**Hand-over note: table-top glass terrarium**

I visited a chain of garden and home shops. They want a glass terrarium that looks like a small greenhouse, for customers who grow moss and succulents on a windowsill. Their present plant cases leak onto furniture, and are awkward to plant.

**Volume and price**
- 20,000 a year.
- Factory cost of at most €20 each, packing excluded.

**Place and size**
- Shut, it must fit a space 270 mm wide and 170 mm deep.
- There is a shelf 350 mm above the sill. The case must fit under it both shut and while airing.
- Empty mass is at most 1.7 kg, to stay in their parcel band.

**Use**
- It holds at least 1 litre of wet gravel and soil, up to 2 kg.
- An 80 mm pot must go in without taking the case apart.
- For a full replant, the glass part must come away without tools.
- It must stay open by itself for airing. A 2 N knock from the front on whatever holds it open must not let it fall shut.
- Shut, it keeps the moisture in: no gap over 2 mm round the opening.
- People will tug whatever they open it by. It should take 20 N with the case held.

**Water and safety**
- It is used indoors, in sun, and is always damp inside.
- It must hold 25 mm of standing water without a leak. Water that runs down the glass must return to the soil.
- No bare glass edge may be within reach.

It mates with no other equipment and has no electrics. The buyer wants dark metalwork and fine detail, as on an old greenhouse. Shape, materials and making are open.

---

**What the brief asks of the structure**

The loads are small: 20 N of soil, a 20 N tug, a 2 N knock. I take 25 N for the soil, since a liner packed with wet gravel can pass 2 kg. Water, mass and hand work at 20,000 a year decide more than strength does.

**Opening the roof, not a wall**

A door in a long wall gives good access, but water running down the glass would cross its lower seam, and it needs a latch. I open the whole front roof slope instead, hinged at the ridge, so that its weight shuts it. Only the lid's own water then meets the opening's seam. The way in is about 99 mm from the front wall to the fixed ridge, enough for an 80 mm pot. A hatch over half the slope's height would leave 50 mm at most.

The walls measure 233 x 137 mm outside and the roof is pitched at 49°. Upright gables would give rectangular roof panes, which are simpler to cut. I choose hipped ends at 70° for the greenhouse look, and accept trapezoids and triangles. The shut lid lies on the hips' front slopes.

**Glass thickness against the parcel band**

The eight panes cover 0.157 m². In 2 mm float glass they weigh 0.157 x 2 x 2.5 = 0.78 kg. Brass adds about 0.2 kg, the tray 0.4 kg and the liner under 0.1 kg, so the case weighs about 1.5 kg. Glass of 3 mm would add 0.39 kg and break the 1.7 kg limit.

**One brass section round every pane**

Silicone between bare panes is cheap, but leaves edges in reach and needs curing time. I frame each pane in U-channel and solder the mitres with the glass inside. Thirty channels in ten lengths share one section, which serves the cost aim: one set of rolls makes them all.

The strip is 0.5 mm half-hard C260 brass, which solders well and does not rust. The channel is 3.5 mm deep and 3.3 mm thick, and covers 2.5 mm of glass. Its slot is 2.3 mm wide at the root. The legs lean in by 4°, to 1.96 mm at the lips, so they pinch the 2 mm glass without a gasket. Mitres are punched in the flat strip before rolling. Each piece is blackened, rinsed and dried before glazing, and scraped where solder must take. Soldering is by iron, since a torch would crack the glass.

**Keeping water off the furniture**

A folded steel tray could hold the soil if its corners were sealed, but wet soil would then lie on its coating for years. I separate the jobs. A moulded polypropylene liner holds the water; a 0.6 mm galvanised, powder-coated tray carries it. The volume pays for the mould.

The liner is 46 mm deep to its step and holds about 1.1 litres there. The house stands on the liner's flange, not in the tray. The flange falls 2.5 mm inward, ribs hold the frame above the water, and four slits in the rim lead the water back to the soil.

The tray is 241 x 145 x 57 mm. Soil and house together put about 35 N on its floor. Taken as a strip between the long walls, the floor sees 0.75 x 0.001 x 145² / 0.6² = 44 MPa, which is low for steel. Hems 8 mm deep make a safe rim and guide the house, which stands 6.5 mm below it. The corners are lapped, welded and dressed before coating.

**A hinge that folds right back**

The hinge is a 3 mm brass tube on top of the lid's ridge channel, with a bent 2 mm pin in each end. The pins' outer legs are soldered along the fixed roof's sides. The axis lies 3.15 mm above the middle of the lid's glass and 1.9 mm above that of the fixed roof. Folded back, the two panes lie 5.05 mm apart at the ridge, middle to middle, which leaves 1.75 mm between their channels. The lid swings 277° and rests on the fixed roof's wires.

**Airing under the shelf**

A lid stood upright would reach about 393 mm, over the 350 mm limit. I hold it 60° from shut, close to level, where the highest point is 309 mm. Friction hinges would do this, but add bought parts and lose grip with wear. A prop of 1.6 mm brass wire costs less.

Its foot is a saddle over the front wall. The lid puts about 0.75 N on it. With flanks at 75°, unseating it takes 0.75 x tan 75° = 2.8 N, less 0.3 N because the prop leans inward: 2.5 N without friction.

**The pull**

A wire ring turns in a tube on the lid's free edge. Its centreline radius is 9 mm. Its two ends turn loosely in the tube, so each mouth of the tube, 6 mm from the ring's middle, takes half of a 20 N tug. The bending moment at the bottom of the ring is about 10 x 6 = 60 N·mm, and 1.6 mm wire has a section modulus of 0.40 mm³, so the stress is about 150 MPa. Soft brass, which bends most easily, yields near that figure, so the ring must be of half-hard wire, a temper the model doesn't specify yet. Its tight bends need a trial, and the ring then needs a test.

**Fine detail from stock wire**

Uprights, arches and rails of 1.2 mm brass wire lie over whole panes, so the greenhouse pattern needs no extra glass joints. Straight wires are cropped; the others come from a CNC wire former. The rails cross over the uprights and stand 2.4 mm out from the wall. The tray's hems leave only 1.8 mm there, so the rails sit 20 mm above the rim.

On the roof, the wires lap the eave channel but drop to the glass at the ridge. Lapped there too, a pair would need 2 x 1.85 = 3.7 mm between the folded panes, and there is 3.05 mm.

**Bought parts and assembly**

Cut panes, rubber feet and lead-free solder are bought; tube and wire are stock sizes.

1. Weld and coat the tray, and fit the feet.
2. Push the channels on the panes and solder the mitres. Add the wires flat in a template.
3. Solder the four walls post to post in a square jig, then add the hips and the fixed roof.
4. Fit the hinge tube, ring and prop to the lid. Lay it shut on the hips, insert the pins and solder their legs.
5. Clean off the flux, drop in the liner and lower the house on it.

**Check against the brief**

- **Space, 270 x 170 mm:** met. The tray is 241 x 145 mm, and the hanging ring stands about 1 mm past its front.
- **Height, 350 mm:** met, 291 mm shut and 309 mm airing. For planting, the case must come out from under the shelf.
- **Mass, 1.7 kg:** met, about 1.5 kg.
- **Soil, 1 litre and 2 kg:** met, 1.1 litres and 25 N.
- **80 mm pot:** met, about 99 mm clear.
- **Glass part off without tools:** met; it lifts off.
- **2 N knock:** 2.5 N by calculation, to be tested.
- **Gap, 2 mm:** met, 1.3 mm along the front, where it is widest.
- **20 N tug:** missed with only the tray held, since about 3 N tilts the house off it; this needs catches, and then a test. With the house itself held, to be tested on the ring, on the hinge pins and on the end walls, whose stiffness relies on the channels' grip on the glass.
- **25 mm of water:** the depth is met at 46 mm; leaks are to be tested.
- **Water back to the soil:** provided for on the walls by the flange and slits, to be tested. Not shown for the lid: its lower edge ends right over the front wall's inner face, so drops can creep out through the 1.3 mm gap. It needs a drip edge farther in.
- **Bare edges:** met, every pane is framed.
- **Sun and constant damp:** not shown. The liner's grade and the tray's coating must be chosen for sunlight, and the blackened, soldered brass tried in damp.
- **€20:** not costed. The single channel section, stock wire and the lack of spring or gasket serve it; the catches and the drip edge will add to it. Soldering 30 mitres and 42 beads by hand, besides the seams between panels, weighs against it, and must be timed and priced before release.

I accept some weak spots, but not the first as it stands:

- The house is a loose cover. About 9.7 x 68.5 / 232 = 3 N sideways at the ridge tilts it, so the case must be carried by its tray. Even with the tray held, a tug on the open lid can exceed that and pull a kilogram of glass down on someone, so before release the house must get catches to the tray that open by hand and withstand the 20 N tug. With the lid propped, the ring's pivot is about 250 mm above the house's foot, so catches at the rear wall would have to hold (20 x 250 - 9.7 x 68.5) / 137 = 32 N. The folded lid can be tugged rearward, so the front must be held down too. Still to be worked out are how the catches get past the hems, where the soldered frame can take their pull, and how a hand frees them. The model does not have these catches yet.
- Glass 0.2 mm over size spreads the lips, and on thin glass they must be rubbed down by hand.
- The hinge's end play is about 0.5 mm with the pins centred, and an estimated 0.7 mm once the tube lies on them.
- The prop's tip swings some 55 mm inward as the lid opens, so tall plants must stay out of that corner.

design.py (build123d, millimetres) builds the pieces and their assembly, and ends with product, the parts list, where each made piece names the folder of its shop programs. Its other words: bodies: what moves as one, the first standing still; joins: how the copies of a body hold; joints: a tree, each at 0 in the pose drawn; after: joints that move first; holds_by: the pair that keeps a setting, or hand, or load; stops: copies that meet at the end of a range; order: each copy with the way it comes from, and how far; show: about six seconds of the product at work; prop: only held or worked on; carries: the load of its use; yearly: how many are made in a year; spec: the ratings, loads, sizes and flows of such a product.

FILE: design.py
"""Greenhouse-shaped terrarium: a hip-roofed house of channel-framed glass, with a propped lid, on a steel tray."""
from collections import namedtuple
from math import asin, atan, cos, degrees, hypot, radians, sin, sqrt, tan

from build123d import *


# Tray and feet
TRAY_L, TRAY_W, TRAY_H = 241, 145, 57
SHEET, SHEET_R = 0.6, 0.5  # thickness and inside radius
HEM_DEPTH, HEM_GAP = 8, 0.2  # the hems guide the house and the liner; gap between them at the corners
TAB, TAB_GAP = 9, 0.05  # corner laps, inside the end walls and under their hems
RELIEF = 0.6  # under each lap; the corners are welded shut and dressed, but drawn as folded
FOOT_D, FOOT_SOLE, FOOT_H, FOOT_R = 10, 8.4, 8, 2  # self-adhesive rubber feet
FOOT_X, FOOT_Y = 107, 56

# Liner
LINER_L, LINER_W, LINER_H, LINER_R = 223, 127, 57, 12  # over its rim, which stands inside the house
LINER_SHELF = 4
LINER_WALL, LINER_DRAFT, RIB_DRAFT, LINER_BLEND, LINER_HEEL = 1.2, 2, 0.6, 1.5, 6
FLANGE_PLAY, FLANGE_R, FLANGE_LAND = 0.5, 1.5, 0.6  # a flange under the house, which the hems centre
SEAT_DEPTH, GUTTER = 6.5, 2.5  # the flange's edge under the tray's rim, and its fall toward the soil
PAD, PAD_IN, PAD_PITCH, PADS = 1.2, 1.5, 40, (6, 3)  # ribs on the flange hold the house clear of the water
DRAIN, RIM_ROOT = 3, 0.3  # a slit in the rim by each corner lets condensate through to the soil
GRIP_L, GRIP_T = 16, 0.9  # a fin in each end, to pinch and lift it by

# Glass and channel
GLASS, GLASS_PLAY, EDGE_ROOM = 2, 0.3, 0.5  # play at the slot's root, and room at each cut edge
TOE = 4  # degrees: the legs lean in and pinch the glass; where it runs thin, their lips are rubbed down on it
STRIP = 0.5  # half-hard brass; thickness and inside radius
FACE = 3.5
THICK = GLASS + GLASS_PLAY + 2 * STRIP
CORNER = 2 * STRIP  # outside radius
FLAT = THICK / 2 - CORNER  # half of the flat on the channel's back
LEG = FACE - CORNER * (1 + sin(radians(TOE)))  # the straight of each leg

# House
HOUSE_L, HOUSE_W, WALL_H = 233, 137, 149
ROOF_L, ROOF_PITCH, HIP_PITCH = 235, 49, 70
ROOF_SHORT = 2.2  # the fixed roof ends short of the apex, and the shut lid laps over it
LID_SHORT = 1.5  # the shut lid ends short of the front wall, which leaves room for the prop's sleeve

# Ornamental wires; heights are to the wire's middle
WIRE, LAP = 1.2, 2.8
LONG_BAY, LONG_CROWN, LONG_LEG = 77, 16, 2  # crown: under the eave
END_BAY, END_CROWN, END_LEG = 65, 13, 5
RAIL_H, RAIL_R = 26.5, 20  # a rail lies over the uprights, with a slight set toward the posts

# Solder beads: size along and across the channel or upright, and height
LAP_BEAD, LEG_BEAD, ARCH_BEAD, CROSS_BEAD = (6, 3, 1.6), (5, 2.8, 1.6), (5, 4.8, 1.7), (4, 3.8, 2.7)
RIDGE_BEAD = (5, 3, 1.25)  # lies on the glass, and is dressed low for the lid to fold over it
BEAD_IN = 1  # a wire's end lies so far past the middle of its bead
WETTING = 0.02  # play round what a bead covers

# Hinge, ring and prop
ROD, ROD_R = 1.6, 1.6  # wire and its tightest bend
TUBE, TUBE_WALL = 2.5, 0.3
HINGE_L, HINGE_D, HINGE_WALL = 179, 3, 0.4  # this tube lies on top of the lid's edge, so that the lid folds right back
PIN, PIN_IN, PIN_LAP = 2, 15, 10  # a bent pin in each end of it, soldered along the fixed roof's rake
PIN_LIFT = 1.9  # the pins' height over the middle of the fixed pane
PIN_SET = 0.2  # their bends start so far inside the tube, and leave it 0.5 of end play
SLEEVE, SLEEVE_PLAY = 12, 0.5
RING_R, RING_STUB = 9, 3  # its short end, inside the sleeve
RING_SEAT, RING_LEAN = 30, 7  # degrees: its sleeve's place round the lid's edge, and off plumb against that edge
PROP_X, PROP_INSET = 82, 2.3
SADDLE_KNEE, SADDLE_TIP = 16, 13  # flanks outside and inside the wall, from where they would meet; they reach 3.6 and 5 down it
SADDLE_SLOPE, SADDLE_R = 75, 2.2  # steep, so that a push can't lift it off
SPLIT = 1  # between the wire's ends inside a sleeve
PROPPED = 60  # degrees from shut

# Sizes that follow
RIM_Z = FOOT_H + TRAY_H
SEAT_Z = RIM_Z - SEAT_DEPTH
EAVE_Z = SEAT_Z + WALL_H
BEND = SHEET_R + SHEET
FLOOR_X, FLOOR_Y = TRAY_L / 2 - BEND, TRAY_W / 2 - BEND
LONG_WALL_X = FLOOR_X - SHEET - TAB_GAP
HEM_X = TRAY_L / 2 - 2 * BEND - HEM_GAP
FLANGE_L, FLANGE_W = (size - 4 * BEND - 2 * FLANGE_PLAY for size in (TRAY_L, TRAY_W))
FLANGE_H = TRAY_H - SHEET - SEAT_DEPTH
SHELF_H = FLANGE_H - GUTTER
TAB_Z = (BEND + RELIEF, TRAY_H - BEND)
THIRDS, MIDDLE = (-LONG_BAY / 2, LONG_BAY / 2), (0,)
ON_FACE = (THICK + WIRE) / 2
STRAIGHT = SLEEVE / 2 + SLEEVE_PLAY
PITCH, HIP = radians(ROOF_PITCH), radians(HIP_PITCH)


def eave_edge(wall, pitch):
    """Reach and height of the lower edge of a leaning panel, which rests on a wall by its channel's inner corner."""
    return (wall - THICK + CORNER * (1 + cos(pitch)) + FLAT * sin(pitch),
            EAVE_Z + CORNER * (1 - sin(pitch)) + FLAT * cos(pitch))


ROOF_Y, ROOF_Z = eave_edge(HOUSE_W / 2, PITCH)
HIP_X, HIP_Z = eave_edge(HOUSE_L / 2, HIP)

APEX_Z, SLOPE = ROOF_Z + ROOF_Y * tan(PITCH), ROOF_Y / cos(PITCH)  # where the middles of the two slopes meet

# The hinge stands over both slopes, and each slope's reach is from its eave to the hinge
TUBE_LIFT = (THICK + HINGE_D) / 2
HINGE_Y, HINGE_RISE = (PIN_LIFT - TUBE_LIFT) / (2 * sin(PITCH)), (PIN_LIFT + TUBE_LIFT) / (2 * cos(PITCH))
ROOF_REACH = SLOPE + HINGE_RISE * sin(PITCH) - HINGE_Y * cos(PITCH)
LID_REACH = SLOPE + HINGE_RISE * sin(PITCH) + HINGE_Y * cos(PITCH) - LID_SHORT

# The hips lie under the long slopes, and touch them with their channels' outer corners
HIP_ANGLE = atan(tan(PITCH) / sin(HIP))
HIP_HALF = (ROOF_Y - (THICK / 2 + CORNER) / sin(PITCH) + CORNER / sin(HIP_ANGLE)
            - (HIP_Z - ROOF_Z + FLAT * cos(HIP)) / tan(PITCH))

# A panel's outline: base, height and the angle at the base
Panel = namedtuple("Panel", "base height angle")
LONG_WALL = Panel(HOUSE_L, WALL_H, 90)
END_WALL = Panel(HOUSE_W - 2 * THICK, WALL_H, 90)
HIP_END = Panel(2 * HIP_HALF, HIP_HALF * tan(HIP_ANGLE), degrees(HIP_ANGLE))
RAKE = atan(tan(HIP) / sin(PITCH))
ROOF = Panel(ROOF_L, SLOPE - ROOF_SHORT, degrees(RAKE))
LID_PANEL = Panel(ROOF_L, LID_REACH + CORNER, ROOF.angle)

# A channel: its length from corner to corner, and the angles of its two mitres
Channel = namedtuple("Channel", "length start end")
LONG_CHANNEL = Channel(LONG_WALL.base, 45, 45)
END_CHANNEL = Channel(END_WALL.base, 45, 45)
POST_CHANNEL = Channel(WALL_H, 45, 45)
HIP_BASE_CHANNEL = Channel(HIP_END.base, HIP_END.angle / 2, HIP_END.angle / 2)
HIP_SIDE_CHANNEL = Channel(hypot(HIP_HALF, HIP_END.height), HIP_END.angle / 2, 90 - HIP_END.angle)
EAVE_CHANNEL = Channel(ROOF.base, ROOF.angle / 2, ROOF.angle / 2)
RAKE_CHANNEL, LID_RAKE_CHANNEL = (Channel(p.height / sin(RAKE), p.angle / 2, 90 - p.angle / 2) for p in (ROOF, LID_PANEL))
RIDGE_CHANNEL, LID_RIDGE_CHANNEL = (Channel(p.base - 2 * p.height / tan(RAKE), 90 - p.angle / 2, 90 - p.angle / 2) for p in (ROOF, LID_PANEL))

UPRIGHT_L = WALL_H - 2 * (FACE - LAP)
# A roof wire laps on the eave channel, and runs down to the glass to end against the ridge channel
ROOF_WIRE_L, LID_WIRE_L = (p.height - 2 * FACE + LAP for p in (ROOF, LID_PANEL))
WIRE_DROP = (THICK - GLASS) / 2
BEAD_AT = FACE - LAP + BEAD_IN  # from a panel's edge

# Panel places: x along the base, y up the panel, z outward from the middle of the glass
FRONT, REAR = (Rot(0, 0, a) * Pos(0, (THICK - HOUSE_W) / 2, SEAT_Z) * Rot(90, 0, 0) for a in (0, 180))
LEFT, RIGHT = (Rot(0, 0, a) * Pos(0, (THICK - HOUSE_L) / 2, SEAT_Z) * Rot(90, 0, 0) for a in (-90, 90))
HIPS = [Rot(0, 0, a) * Pos(0, -HIP_X, HIP_Z) * Rot(HIP_PITCH, 0, 0) for a in (-90, 90)]
FIXED_ROOF = Pos(0, 0, APEX_Z) * Rot(0, 0, 180) * Rot(ROOF_PITCH, 0, 0) * Pos(0, -SLOPE)
HINGE = Pos(0, HINGE_Y, APEX_Z + HINGE_RISE)
LID = HINGE * Rot(ROOF_PITCH - PROPPED, 0, 0) * Pos(0, -LID_REACH, -TUBE_LIFT)
LONG_WALLS, END_WALLS, ROOFS = [FRONT, REAR], [LEFT, RIGHT], [FIXED_ROOF, LID]
RING_AT = (LID * Pos(0, CORNER, FLAT) * Rot(-RING_SEAT, 0, 0) * Pos(0, -CORNER - TUBE / 2, 0)).position
PROP_AT = (LID * Pos(PROP_X, PROP_INSET, -(THICK + TUBE) / 2)).position


def pane(panel):
    """Float glass, cut to clear the bottom of the channels' slots."""
    with BuildPart() as glass:
        with BuildSketch():
            top = panel.base / 2 - panel.height / tan(radians(panel.angle))
            tops = [(top, panel.height), (-top, panel.height)] if top > FACE else [(0, panel.height)]
            Polygon((-panel.base / 2, 0), (panel.base / 2, 0), *tops, align=None)
            offset(amount=-STRIP - EDGE_ROOM, kind=Kind.INTERSECTION)
        extrude(amount=GLASS / 2, both=True)
    return glass.part


def make_long_pane():
    return pane(LONG_WALL)


def make_end_pane():
    return pane(END_WALL)


def make_hip_pane():
    return pane(HIP_END)


def make_roof_pane():
    return pane(ROOF)


def make_lid_pane():
    return pane(LID_PANEL)


def channel(size):
    """U-channel along x, open toward +y. Its legs are mitred and its back is cut square."""
    with BuildPart() as bar:
        with BuildSketch(Plane.YZ):
            with BuildLine():
                Line((STRIP / 2, 0), (STRIP / 2, FLAT))
                arc = JernArc((STRIP / 2, FLAT), (0, 1), CORNER - STRIP / 2, -90 - TOE)
                PolarLine(arc @ 1, LEG, direction=arc % 1)
            trace(line_width=STRIP)
            mirror(about=Plane.XZ)
        extrude(amount=size.length)
        with BuildSketch():
            depths = [(STRIP, 0), (STRIP, STRIP), (FACE, FACE)]
            Polygon(*[(size.length - d / tan(radians(size.end)), y) for d, y in depths],
                    *[(d / tan(radians(size.start)), y) for d, y in reversed(depths)], align=None)
        extrude(amount=THICK, both=True, mode=Mode.INTERSECT)
    return bar.part


def make_long_channel():
    return channel(LONG_CHANNEL)


def make_end_channel():
    return channel(END_CHANNEL)


def make_post_channel():
    return channel(POST_CHANNEL)


def make_hip_base_channel():
    return channel(HIP_BASE_CHANNEL)


def make_hip_side_channel():
    return channel(HIP_SIDE_CHANNEL)


def make_eave_channel():
    return channel(EAVE_CHANNEL)


def make_rake_channel():
    return channel(RAKE_CHANNEL)


def make_ridge_channel():
    return channel(RIDGE_CHANNEL)


def make_lid_rake_channel():
    return channel(LID_RAKE_CHANNEL)


def make_lid_ridge_channel():
    return channel(LID_RIDGE_CHANNEL)


def arch_path(bay, leg):
    """A half circle between two uprights, with its crown at the origin."""
    r = bay / 2 - WIRE
    with BuildLine() as path:
        Line((-r, -r - leg), (-r, -r))
        ThreePointArc((-r, -r), (0, 0), (r, -r))
        Line((r, -r), (r, -r - leg))
    return path.wire()


def rail_path(panel, uprights):
    """A rail runs from post to post, over the uprights."""
    end = panel.base / 2 - FACE + LAP
    with BuildLine() as path:
        FilletPolyline((-end, 0, 0), *[(x, 0, WIRE) for x in uprights], (end, 0, 0), radius=RAIL_R)
    return path.wire()


def ring_path():
    """A D-ring, hanging toward -y from its pivot on the x axis, with one long end and one short."""
    corner = degrees(asin(STRAIGHT / (RING_R - ROD_R)))
    stub = SLEEVE / 2 - RING_STUB
    with BuildLine() as path:
        edge = Line((stub, 0), (STRAIGHT, 0))
        for radius, angle in [(ROD_R, corner), (RING_R, 360 - 2 * corner), (ROD_R, corner)]:
            edge = JernArc(edge @ 1, edge % 1, radius, -angle)
        Line(edge @ 1, (stub - SPLIT, 0))
    return path.wire()


def prop_path():
    """A narrow V from its pivot on the x axis. Its point is bent to a saddle that straddles the front wall."""
    slope = radians(SADDLE_SLOPE)
    rise = (CORNER + ROD / 2) / cos(slope) + FLAT * tan(slope) - CORNER
    peak = Vector(PROP_X + ROD_R, (THICK - HOUSE_W) / 2, EAVE_Z + rise) - PROP_AT
    knee, tip = (peak + Vector(0, flank * cos(slope), -abs(flank) * sin(slope)) for flank in (-SADDLE_KNEE, SADDLE_TIP))
    turn = tip + (peak - tip).normalized() * ROD_R
    with BuildLine() as path:
        FilletPolyline((SPLIT / 2, 0, 0), (STRAIGHT + ROD_R, 0, 0), knee, peak, turn, radius=[ROD_R, ROD_R, SADDLE_R])
        mirror(about=Plane.YZ)
        ThreePointArc(turn, (0, tip.Y, tip.Z), (-turn.X, turn.Y, turn.Z))
    return path.wire()


def pin_path():
    """Out of the hinge tube on the x axis, down past the lid's corner, and along the outer corner of the rake."""
    x = HINGE_L / 2 - PIN_SET + PIN
    beside = sqrt((CORNER + PIN / 2) ** 2 - (PIN_LIFT - FLAT) ** 2) - CORNER
    y = (ROOF_L / 2 + beside / sin(RAKE) - x) * tan(RAKE) - ROOF_REACH
    with BuildLine() as path:
        FilletPolyline((HINGE_L / 2 - PIN_IN, 0), (x, 0), (x, y), (x + PIN_LAP * cos(RAKE), y - PIN_LAP * sin(RAKE)), radius=PIN)
    return path.wire()


def bent_wire(path, d):
    with BuildPart() as bent:
        with BuildSketch(Plane(path @ 0, z_dir=path % 0)):
            Circle(d / 2)
        sweep(path=path)
    return bent.part


def make_long_arch():
    return bent_wire(arch_path(LONG_BAY, LONG_LEG), WIRE)


def make_end_arch():
    return bent_wire(arch_path(END_BAY, END_LEG), WIRE)


def make_long_rail():
    return bent_wire(rail_path(LONG_WALL, THIRDS), WIRE)


def make_end_rail():
    return bent_wire(rail_path(END_WALL, MIDDLE), WIRE)


def make_pull_ring():
    return bent_wire(ring_path(), ROD)


def make_lid_prop():
    return bent_wire(prop_path(), ROD)


def make_hinge_pin():
    return bent_wire(pin_path(), PIN)


def cut_length(d, length, wall=None):
    """Straight wire or tube along x, about its middle."""
    with BuildPart() as stock:
        with BuildSketch(Plane.YZ):
            Circle(d / 2)
            if wall:
                Circle(d / 2 - wall, mode=Mode.SUBTRACT)
        extrude(amount=length / 2, both=True)
    return stock.part


def make_upright():
    return cut_length(WIRE, UPRIGHT_L)


def make_roof_wire():
    return cut_length(WIRE, ROOF_WIRE_L)


def make_lid_wire():
    return cut_length(WIRE, LID_WIRE_L)


def make_hinge_tube():
    return cut_length(HINGE_D, HINGE_L, HINGE_WALL)


def make_sleeve():
    return cut_length(TUBE, SLEEVE, TUBE_WALL)


def bead(size, *wires):
    """A drop of solder on z = 0, long along x, round wires that are each given by a start and a heading."""
    length, width, height = size
    with BuildPart() as drop:
        with BuildSketch():
            SlotOverall(length, width)
        extrude(amount=height)
        fillet(drop.edges().group_by(Axis.Z)[-1], 0.9 * min(height, width / 2))
        for start, heading in wires:
            with BuildSketch(Plane(start, z_dir=heading)):
                Circle(WIRE / 2 + WETTING)
            extrude(amount=2 * length, mode=Mode.SUBTRACT)
    return drop.part


def make_lap_bead():
    return bead(LAP_BEAD, ((0, -BEAD_IN, WIRE / 2), (0, 1, 0)))


def make_leg_bead():
    return bead(LEG_BEAD, ((-BEAD_IN, 0, WIRE / 2), (1, 0, 0)))


def make_arch_bead():
    return bead(ARCH_BEAD, *[((x, y, WIRE / 2), (1, 0, 0)) for x, y in [(-BEAD_IN, -WIRE), (-ARCH_BEAD[0], 0), (-BEAD_IN, WIRE)]])


def make_cross_bead():
    return bead(CROSS_BEAD, ((-CROSS_BEAD[0], 0, WIRE / 2), (1, 0, 0)), ((0, -CROSS_BEAD[0], 1.5 * WIRE), (0, 1, 0)))


def make_ridge_bead():
    """It steps up from the glass onto the channel's leg."""
    drop = bead(RIDGE_BEAD, ((0, 0, WIRE / 2), (0, -1, 0)))
    with BuildPart() as stepped:
        add(drop)
        Box(2 * RIDGE_BEAD[0], FACE, WIRE_DROP - WETTING, align=(Align.CENTER, Align.MIN, Align.MIN), mode=Mode.SUBTRACT)
    return stepped.part


def fold(plane, start, heading, turn, radius, run):
    """The section of a bend in the tray's sheet and of the flat that follows it, from the middle of the sheet."""
    with BuildSketch(plane) as section:
        with BuildLine():
            arc = JernArc(start, heading, radius, turn)
            PolarLine(arc @ 1, run, direction=arc % 1)
        trace(line_width=SHEET)
    return section.sketch


def make_tray():
    """One blank: four hemmed walls, and corner laps."""
    mid, up = SHEET_R + SHEET / 2, TRAY_H - BEND
    wall_x, wall_y = FLOOR_X + mid, FLOOR_Y + mid
    with BuildPart() as tray:
        Box(FLOOR_X, FLOOR_Y, SHEET, align=Align.MIN)
        extrude(fold(Plane.YZ, (FLOOR_Y, SHEET / 2), (1, 0), 90, mid, up - BEND), LONG_WALL_X, dir=(1, 0, 0))
        extrude(fold(Plane.YZ, (wall_y, up), (0, 1), 180, mid, HEM_DEPTH - BEND), HEM_X, dir=(1, 0, 0))
        extrude(fold(Plane.XY.offset(TAB_Z[0]), (LONG_WALL_X, wall_y), (1, 0), -90, mid, TAB), TAB_Z[1] - TAB_Z[0], dir=(0, 0, 1))
        extrude(fold(Plane.XZ, (FLOOR_X, SHEET / 2), (1, 0), 90, mid, up - BEND), FLOOR_Y, dir=(0, 1, 0))
        extrude(fold(Plane.XZ, (wall_x, up), (0, 1), 180, mid, HEM_DEPTH - BEND), FLOOR_Y, dir=(0, 1, 0))
        mirror(about=Plane.YZ)
        mirror(about=Plane.XZ)
    return tray.part


def make_foot():
    with BuildPart() as foot:
        Cone(FOOT_SOLE / 2, FOOT_D / 2, FOOT_H, align=(Align.CENTER, Align.CENTER, Align.MAX))
        fillet(foot.edges().group_by(Axis.Z)[0], FOOT_R)
    return foot.part


def liner_body(inset):
    """The liner's pan and flange, filled to the flange's edge, so far inside their outer skin."""
    shelf = SHELF_H - LINER_WALL + inset
    land = FLANGE_LAND if inset else 0
    with BuildPart() as body:
        for z in (inset, shelf):
            back = inset + (SHELF_H - z) * tan(radians(LINER_DRAFT))
            with BuildSketch(Plane.XY.offset(z)):
                RectangleRounded(LINER_L - 2 * (back + LINER_SHELF), LINER_W - 2 * (back + LINER_SHELF), LINER_R - back)
        loft()
        with BuildSketch(Plane.XY.offset(shelf)):
            RectangleRounded(LINER_L + LINER_WALL, LINER_W + LINER_WALL, FLANGE_R)
        with BuildSketch(Plane.XY.offset(shelf + GUTTER)):
            RectangleRounded(FLANGE_L - 2 * land, FLANGE_W - 2 * land, FLANGE_R)
        loft()
        if not inset:
            extrude(body.faces().sort_by(Axis.Z)[-1], LINER_WALL)
        fillet(body.edges().group_by(Axis.Z)[0], LINER_HEEL - inset)
        ledge = body.faces().filter_by(Plane.XY).sort_by(Axis.Z)[1]
        fillet(ledge.inner_wires()[0].edges(), LINER_BLEND - LINER_WALL / 2 + inset)
    return body.part

def liner_room(length, width, height):
    """The room in the liner and a block over its flange, less what stands there: the slit rim, two grips and the pads."""
    rim_h = LINER_H - SHELF_H
    lean = rim_h * tan(radians(RIB_DRAFT))
    with BuildPart() as rim:
        with BuildSketch(Plane.XY.offset(SHELF_H)):
            Rectangle(LINER_L + LINER_WALL, LINER_W + LINER_WALL)
            RectangleRounded(LINER_L - 4 * LINER_WALL, LINER_W - 4 * LINER_WALL, LINER_R - 2 * LINER_WALL, mode=Mode.SUBTRACT)
        extrude(amount=-RIM_ROOT)
        for root, top, mode in [(0, lean, Mode.ADD), (LINER_WALL, LINER_WALL - lean, Mode.SUBTRACT)]:
            for z, inset in [(SHELF_H, root), (LINER_H, top)]:
                with BuildSketch(Plane.XY.offset(z)):
                    RectangleRounded(LINER_L - 2 * inset, LINER_W - 2 * inset, LINER_R - inset)
            loft(mode=mode)
        inner, outer = rim.faces().filter_by(Plane.XY).group_by(Axis.Z)[1].sort_by(lambda face: face.bounding_box().diagonal)
        fillet(outer.inner_wires()[0].edges() + inner.outer_wire().edges(), RIM_ROOT)
        with BuildSketch(Plane.XZ):
            with Locations((0, SHELF_H)), GridLocations(LINER_L - 2 * (LINER_R + DRAIN), 0, 2, 1):
                Trapezoid(DRAIN, rim_h, 90 + LINER_DRAFT, align=(Align.CENTER, Align.MIN))
        extrude(amount=LINER_W, both=True, mode=Mode.SUBTRACT)
    inside = liner_body(LINER_WALL)
    with BuildPart() as room:
        with Locations((0, 0, FLANGE_H)):
            Box(length, width, height, align=(Align.CENTER, Align.CENTER, Align.MIN))
        add(inside)
        add(rim.part, mode=Mode.SUBTRACT)
        with BuildSketch(Plane.XY.offset(LINER_H)):
            with GridLocations(LINER_L - GRIP_L - 2 * GRIP_T, 0, 2, 1):
                Rectangle(GRIP_L, GRIP_T)
        extrude(amount=-LINER_H, taper=-RIB_DRAFT, mode=Mode.SUBTRACT)
        with BuildSketch(Plane.XY.offset(FLANGE_H)):
            with GridLocations(PAD_PITCH, 0, PADS[0], 1):
                Rectangle(PAD, FLANGE_W)
            with GridLocations(0, PAD_PITCH, 1, PADS[1]):
                Rectangle(FLANGE_L, PAD)
            Rectangle(LINER_L + 2 * PAD_IN, LINER_W + 2 * PAD_IN, mode=Mode.SUBTRACT)
        extrude(amount=-GUTTER, mode=Mode.SUBTRACT)
    return room.part


def make_liner():
    """A watertight pan for the soil. The house stands on its flange, which leads the walls' condensate back in."""
    outside, room = liner_body(0), liner_room(TRAY_L, TRAY_W, LINER_H)
    with BuildPart() as liner:
        add(outside)
        extrude(liner.faces().sort_by(Axis.Z)[-1], LINER_H - FLANGE_H)
        add(room, mode=Mode.SUBTRACT)
    return liner.part


def bases(places, panel):
    return [place * Pos(-panel.base / 2, 0) for place in places]


def sides(places, panel):
    return [place * Rot(0, flip, 0) * Pos(panel.base / 2, 0) * Rot(0, 0, 180 - panel.angle) for place in places for flip in (0, 180)]


def tops(places, panel, size):
    return [place * Pos(size.length / 2, panel.height) * Rot(0, 0, 180) for place in places]


def on_face(places, xs, y, turn=0, z=ON_FACE):
    return [place * Pos(x, y, z) * Rot(0, 0, turn) for place in places for x in xs]


def roof_wires(place, length):
    tilt = Rot(0, degrees(WIRE_DROP / length), 0)
    return [at * tilt for at in on_face([place], THIRDS, FACE - LAP + length / 2, 90, ON_FACE - WIRE_DROP / 2)]


def on_uprights(long_y, end_y, turn, z=THICK / 2):
    return on_face(LONG_WALLS, THIRDS, long_y, turn, z) + on_face(END_WALLS, MIDDLE, end_y, turn, z)


def on_posts(places, x, y, turns):
    return [place * Pos(side * x, y, THICK / 2) * Rot(0, 0, turn) for place in places for side, turn in zip((-1, 1), turns)]


if __name__ == "__main__":
    long_foot = WALL_H - LONG_CROWN - LONG_BAY / 2 + WIRE - LONG_LEG + BEAD_IN  # the beads at the arches' feet
    end_foot = WALL_H - END_CROWN - END_BAY / 2 + WIRE - END_LEG + BEAD_IN
    ridge_ends = [at for place, panel in zip(ROOFS, (ROOF, LID_PANEL)) for at in on_face([place], THIRDS, panel.height - FACE, 0, GLASS / 2)]
    assembly = Compound(children=[
        Pos(0, 0, FOOT_H) * make_tray(),  # Tray-1
        *[Pos(0, 0, FOOT_H) * at * make_foot() for at in GridLocations(2 * FOOT_X, 2 * FOOT_Y, 2, 2)],  # Foot
        Pos(0, 0, FOOT_H + SHEET) * make_liner(),  # Liner-1
        *[at * make_long_pane() for at in LONG_WALLS],  # Long pane
        *[at * make_end_pane() for at in END_WALLS],  # End pane
        *[at * make_hip_pane() for at in HIPS],  # Hip pane
        FIXED_ROOF * make_roof_pane(),  # Roof pane-1
        LID * make_lid_pane(),  # Lid pane-1
        *[at * make_long_channel() for at in bases(LONG_WALLS, LONG_WALL) + tops(LONG_WALLS, LONG_WALL, LONG_CHANNEL)],  # Long channel
        *[at * make_end_channel() for at in bases(END_WALLS, END_WALL) + tops(END_WALLS, END_WALL, END_CHANNEL)],  # End channel
        *[at * make_post_channel() for at in sides(LONG_WALLS, LONG_WALL) + sides(END_WALLS, END_WALL)],  # Post channel
        *[at * make_hip_base_channel() for at in bases(HIPS, HIP_END)],  # Hip base channel
        *[at * make_hip_side_channel() for at in sides(HIPS, HIP_END)],  # Hip side channel
        *[at * make_eave_channel() for at in bases(ROOFS, ROOF)],  # Eave channel
        *[at * make_rake_channel() for at in sides([FIXED_ROOF], ROOF)],  # Rake channel
        *[at * make_ridge_channel() for at in tops([FIXED_ROOF], ROOF, RIDGE_CHANNEL)],  # Ridge channel
        *[at * make_lid_rake_channel() for at in sides([LID], LID_PANEL)],  # Lid rake channel
        *[at * make_lid_ridge_channel() for at in tops([LID], LID_PANEL, LID_RIDGE_CHANNEL)],  # Lid ridge channel
        *[at * make_upright() for at in on_uprights(WALL_H / 2, WALL_H / 2, 90, ON_FACE)],  # Upright
        *[at * make_long_arch() for at in on_face(LONG_WALLS, (-LONG_BAY, 0, LONG_BAY), WALL_H - LONG_CROWN)],  # Long arch
        *[at * make_end_arch() for at in on_face(END_WALLS, (-END_BAY / 2, END_BAY / 2), WALL_H - END_CROWN)],  # End arch
        *[at * make_long_rail() for at in on_face(LONG_WALLS, MIDDLE, RAIL_H)],  # Long rail
        *[at * make_end_rail() for at in on_face(END_WALLS, MIDDLE, RAIL_H)],  # End rail
        *[at * make_roof_wire() for at in roof_wires(FIXED_ROOF, ROOF_WIRE_L)],  # Roof wire
        *[at * make_lid_wire() for at in roof_wires(LID, LID_WIRE_L)],  # Lid wire
        *[at * make_lap_bead() for at in on_uprights(WALL_H - BEAD_AT, WALL_H - BEAD_AT, 180)],  # Lap bead
        *[at * make_lap_bead() for at in on_posts(LONG_WALLS, LONG_WALL.base / 2 - BEAD_AT, RAIL_H, (-90, 90))],  # Lap bead
        *[at * make_lap_bead() for at in on_posts(END_WALLS, END_WALL.base / 2 - BEAD_AT, RAIL_H, (-90, 90))],  # Lap bead
        *[at * make_lap_bead() for at in on_face(ROOFS, THIRDS, BEAD_AT, 0, THICK / 2)],  # Lap bead
        *[at * make_leg_bead() for at in on_posts(LONG_WALLS, 1.5 * LONG_BAY - WIRE, long_foot, (90, 90))],  # Leg bead
        *[at * make_leg_bead() for at in on_posts(END_WALLS, END_BAY - WIRE, end_foot, (90, 90))],  # Leg bead
        *[at * make_arch_bead() for at in on_uprights(long_foot, end_foot, 90)],  # Arch bead
        *[at * make_cross_bead() for at in on_uprights(RAIL_H, RAIL_H, 90)],  # Cross bead
        *[at * make_ridge_bead() for at in ridge_ends],  # Ridge bead
        HINGE * make_hinge_tube(),  # Hinge tube-1
        *[FIXED_ROOF * Pos(0, ROOF_REACH, PIN_LIFT) * Rot(0, flip, 0) * make_hinge_pin() for flip in (0, 180)],  # Hinge pin
        *[Pos(at) * make_sleeve() for at in (RING_AT, PROP_AT)],  # Sleeve
        Pos(RING_AT) * Rot(90 - RING_LEAN, 0, 0) * make_pull_ring(),  # Pull ring-1
        Pos(PROP_AT) * make_lid_prop(),  # Lid prop-1
    ])


def copies(name, *numbers):
    return [f"{name}-{n}" for n in numbers]


def soldered(*chain):
    return [[a, b, "solder"] for a, b in zip(chain, chain[1:])]


def put(names, place, way, travel=15):
    return {"put": names, "from": list((place * Pos(way)).position - place.position), "travel": travel}


def glaze(place, panel, glass, frame):
    """Steps and joins of a panel. The frame's channels run round it: base, right, top if there is one, left."""
    slant = radians(panel.angle)
    ways = [(0, -1, 0), (sin(slant), cos(slant), 0), *[(0, 1, 0)] * (len(frame) - 3), (-sin(slant), cos(slant), 0)]
    return [{"put": [glass]}, *[put([bar], place, way) for bar, way in zip(frame, ways)]], soldered(*frame, frame[0])


def beaded(spots):
    """Step and joins of solder beads, each given with the copies that it wets."""
    return [{"put": list(spots), "in_place": "poured"}], [[drop, name, "solder"] for drop, names in spots.items() for name in names]


def trim(place, frame, wall, numbers, arches, rail):
    """Steps and joins of the wires of the first to fourth wall, each list from left to right."""
    base, right, top, left = frame
    uprights = copies("Upright", *numbers)
    row = [left, *[wire for pair in zip(arches, uprights + [right]) for wire in pair]]
    joins = soldered(*row) + soldered(left, rail, right)
    spots = {f"Lap bead-{2 * wall + 5}": [left, rail], f"Lap bead-{2 * wall + 6}": [right, rail],
             f"Leg bead-{2 * wall - 1}": row[:2], f"Leg bead-{2 * wall}": row[-2:]}
    for k, (n, upright) in enumerate(zip(numbers, uprights)):
        joins += soldered(base, upright, top)
        spots |= {f"Lap bead-{n}": [top, upright], f"Arch bead-{n}": [upright, *arches[k:k + 2]], f"Cross bead-{n}": [upright, rail]}
    pouring, wetted = beaded(spots)
    return [put(names, place, OUT) for names in (uprights, arches, [rail])] + pouring, joins + wetted


# Every brass join is soft soldered with an iron, lead-free; seams, and the uprights' feet inside the tray, are wiped flush
OUT, UP = (0, 0, 1), [0, 0, 1]
steps, joins = {}, []
for i in (1, 2):
    for kind, wall, panel, uprights, arches in [("Long", i, LONG_WALL, (2 * i - 1, 2 * i), (3 * i - 2, 3 * i - 1, 3 * i)),
                                                ("End", i + 2, END_WALL, (i + 4,), (2 * i - 1, 2 * i))]:
        place = (LONG_WALLS + END_WALLS)[wall - 1]
        frame = [f"{kind} channel-{i}", f"Post channel-{2 * wall - 1}", f"{kind} channel-{i + 2}", f"Post channel-{2 * wall}"]
        framing, mitres = glaze(place, panel, f"{kind} pane-{i}", frame)
        wiring, spots = trim(place, frame, wall, uprights, copies(f"{kind} arch", *arches), f"{kind} rail-{i}")
        steps[f"{kind.lower()} wall {i}"] = framing + wiring
        joins += mitres + spots
    frame = [f"Hip base channel-{i}", *copies("Hip side channel", 2 * i - 1, 2 * i)]
    steps[f"hip {i}"], mitres = glaze(HIPS[i - 1], HIP_END, f"Hip pane-{i}", frame)
    joins += mitres + soldered(frame[0], f"End channel-{i + 2}")
    group, kind, rake, ridge = [("fixed roof", "Roof", "Rake", "Ridge"), ("lid", "Lid", "Lid rake", "Lid ridge")][i - 1]
    frame = [f"Eave channel-{i}", f"{rake} channel-1", f"{ridge} channel-1", f"{rake} channel-2"]
    wires, spots = copies(f"{kind} wire", 1, 2), {}
    for n, wire in enumerate(wires, 2 * i - 1):
        spots |= {f"Lap bead-{n + 14}": [frame[0], wire], f"Ridge bead-{n}": [frame[2], wire]}
    framing, mitres = glaze(ROOFS[i - 1], ROOF, f"{kind} pane-1", frame)
    pouring, wetted = beaded(spots)
    steps[group] = framing + [put(wires, ROOFS[i - 1], OUT)] + pouring
    joins += mitres + wetted + soldered(wires[0], frame[0], wires[1])

PINS = copies("Hinge pin", 1, 2)
steps["lid"] += [put(["Hinge tube-1"], LID, OUT), put(["Sleeve-2"], LID, (0, 0, -1))]
LID_BODY = [name for step in steps["lid"] for name in step["put"]] + ["Sleeve-1"]
steps["lid"] += [
    # The ring is twisted 2.2 aside, its loose sleeve slides on the long end, and the short end is eased in and pinched home with pliers
    {"group": "pull", "steps": [{"put": ["Sleeve-1"]}, {"put": ["Pull ring-1"], "in_place": "opened"}]},
    put(["@pull"], LID, (0, -1, 0)),
    {"put": ["Lid prop-1"], "in_place": "opened"}]  # its legs are sprung apart, and return into the sleeve
for pair in [(1, 8), (2, 5), (3, 6), (4, 7)]:
    joins += soldered(*copies("Post channel", *pair))
joins += soldered("Hip side channel-2", "Rake channel-1", PINS[0]) + soldered("Hip side channel-3", "Rake channel-2", PINS[1])
joins += soldered("Eave channel-1", "Long channel-4") + soldered("Hinge tube-1", "Lid ridge channel-1")
joins += soldered("Sleeve-1", "Eave channel-2", "Sleeve-2")

FEET = copies("Foot", 1, 2, 3, 4)
SWUNG_CLEAR = {"prop": 18, "ring": -75}  # before the lid can shut
UNSEATED, PROP_HANGING = {"lid": 12}, -77  # the lid lifts the saddle off the wall; the prop hangs inside the shut case
BALANCED, PROP_FOLDED = 83, 57.5  # the lid stands upright over its hinge, and the prop has swung against its glass
# The lid folds right back, and lies with the beads at its eave on the fixed roof's wires
FULLY_OPEN = 180 + 2 * ROOF_PITCH - degrees((THICK + WIRE + LAP_BEAD[2] - PIN_LIFT - TUBE_LIFT) / LID_REACH)
BRASS = ["Long channel", "End channel", "Post channel", "Hip base channel", "Hip side channel", "Eave channel",
         "Rake channel", "Ridge channel", "Lid rake channel", "Lid ridge channel", "Upright", "Long arch", "End arch",
         "Long rail", "End rail", "Roof wire", "Lid wire", "Hinge tube", "Hinge pin", "Sleeve", "Pull ring", "Lid prop"]

product = {
    "name": "Greenhouse-shaped glass terrarium",
    "yearly": 20000,
    "pieces": {
        "Tray": {"folder": "tray", "material": "galvanised steel DX51D", "finish": "#343434 paint"},
        "Foot": {"bought": f"FOOT {FOOT_D}x{FOOT_H}", "material": "rubber", "finish": "black rubber"},
        "Liner": {"folder": "liner", "material": "PP", "finish": "black plastic"},
        **{name: {"bought": f"float glass {GLASS} mm, cut to size: {name.lower()}", "material": "glass", "finish": "clear"}
           for name in ["Long pane", "End pane", "Hip pane", "Roof pane", "Lid pane"]},
        **{name: {"bought": "lead-free solder wire Sn99.3Cu0.7, melted on the joint", "material": "tin solder", "finish": "steel"}
           for name in ["Lap bead", "Leg bead", "Arch bead", "Cross bead", "Ridge bead"]},
        # The finish is a gunmetal patina on brass, with no steel in it
        **{name: {"folder": name.lower().replace(" ", "_"), "material": "brass C260", "finish": "blackened steel"} for name in BRASS},
    },
    "bodies": {
        "case": ["Tray-1"],
        "lid": LID_BODY,
        "ring": ["Pull ring-1"],
        "prop": ["Lid prop-1"],
    },
    "joins": [
        *joins,
        *[[foot, "Tray-1", "glue"] for foot in FEET],
        # The house lifts off the liner's flange, and then the liner lifts out
        ["Liner-1", "Tray-1", "rests"],
        *[[name, "Liner-1", "rests"] for name in copies("Long channel", 1, 2) + copies("End channel", 1, 2)],
    ],
    "joints": [
        {"name": "lid", "type": "hinge", "on": "case", "moves": "lid", "at": list(HINGE.position), "axis": [-1, 0, 0],
         "range": [-PROPPED, FULLY_OPEN - PROPPED], "after": SWUNG_CLEAR, "holds_by": ["Lid prop-1", "Long channel-3"]},
        {"name": "prop", "type": "hinge", "on": "lid", "moves": "prop", "at": list(PROP_AT), "axis": [1, 0, 0],
         "range": [-133, PROP_FOLDED], "after": UNSEATED, "holds_by": "hand"},
        {"name": "ring", "type": "hinge", "on": "lid", "moves": "ring", "at": list(RING_AT), "axis": [1, 0, 0],
         "range": [-250, 0], "holds_by": "hand"},
    ],
    "stops": [
        {"joint": "lid", "at": -PROPPED, "between": ["Lid rake channel-2", "Hip side channel-1"]},
        {"joint": "lid", "at": FULLY_OPEN - PROPPED, "between": ["Lap bead-17", "Roof wire-2"]},
    ],
    "order": [
        *[{"group": name, "steps": panel_steps} for name, panel_steps in steps.items()],
        {"group": "house", "steps": [
            {"put": ["@long wall 2"]},
            put(["@end wall 1"], LEFT, OUT), put(["@end wall 2"], RIGHT, OUT), put(["@long wall 1"], FRONT, OUT),
            {"put": ["@hip 1"], "from": UP, "travel": 30}, {"put": ["@hip 2"], "from": UP, "travel": 30},
            put(["@fixed roof"], FIXED_ROOF, OUT, 80), {"put": ["@lid"], "from": UP, "travel": 110},
            *[{"put": [pin], "from": [side, 0, 0], "travel": 2 * PIN_IN} for pin, side in zip(PINS, (-1, 1))]]},
        {"put": ["Tray-1"]},
        {"put": FEET, "from": [0, 0, -1], "travel": 15},
        {"put": ["Liner-1"], "from": UP, "travel": LINER_H + 10},
        {"put": ["@house"], "from": UP, "travel": 30},
    ],
    "show": [
        {"move": {"lid": BALANCED, "prop": PROP_FOLDED, "ring": SWUNG_CLEAR["ring"]}, "seconds": 1.4},
        {"move": {"lid": FULLY_OPEN - PROPPED}, "seconds": 1.5},
        {"move": {"lid": -PROPPED, "prop": SWUNG_CLEAR["prop"]}, "seconds": 2.8},
        {"move": {"prop": PROP_HANGING}, "seconds": 0.8},
    ],
    "carries": [{"on": ["Liner-1"], "newtons": 25}],  # wet gravel and soil
    # The ring's 20 N is a proof pull with the house held; a far smaller pull lifts the lid
    "spec": {"size": [TRAY_L, None, None], "loads": [{"on": "Pull ring-1", "newtons": 20, "way": [0, -1, 0]}]},
}
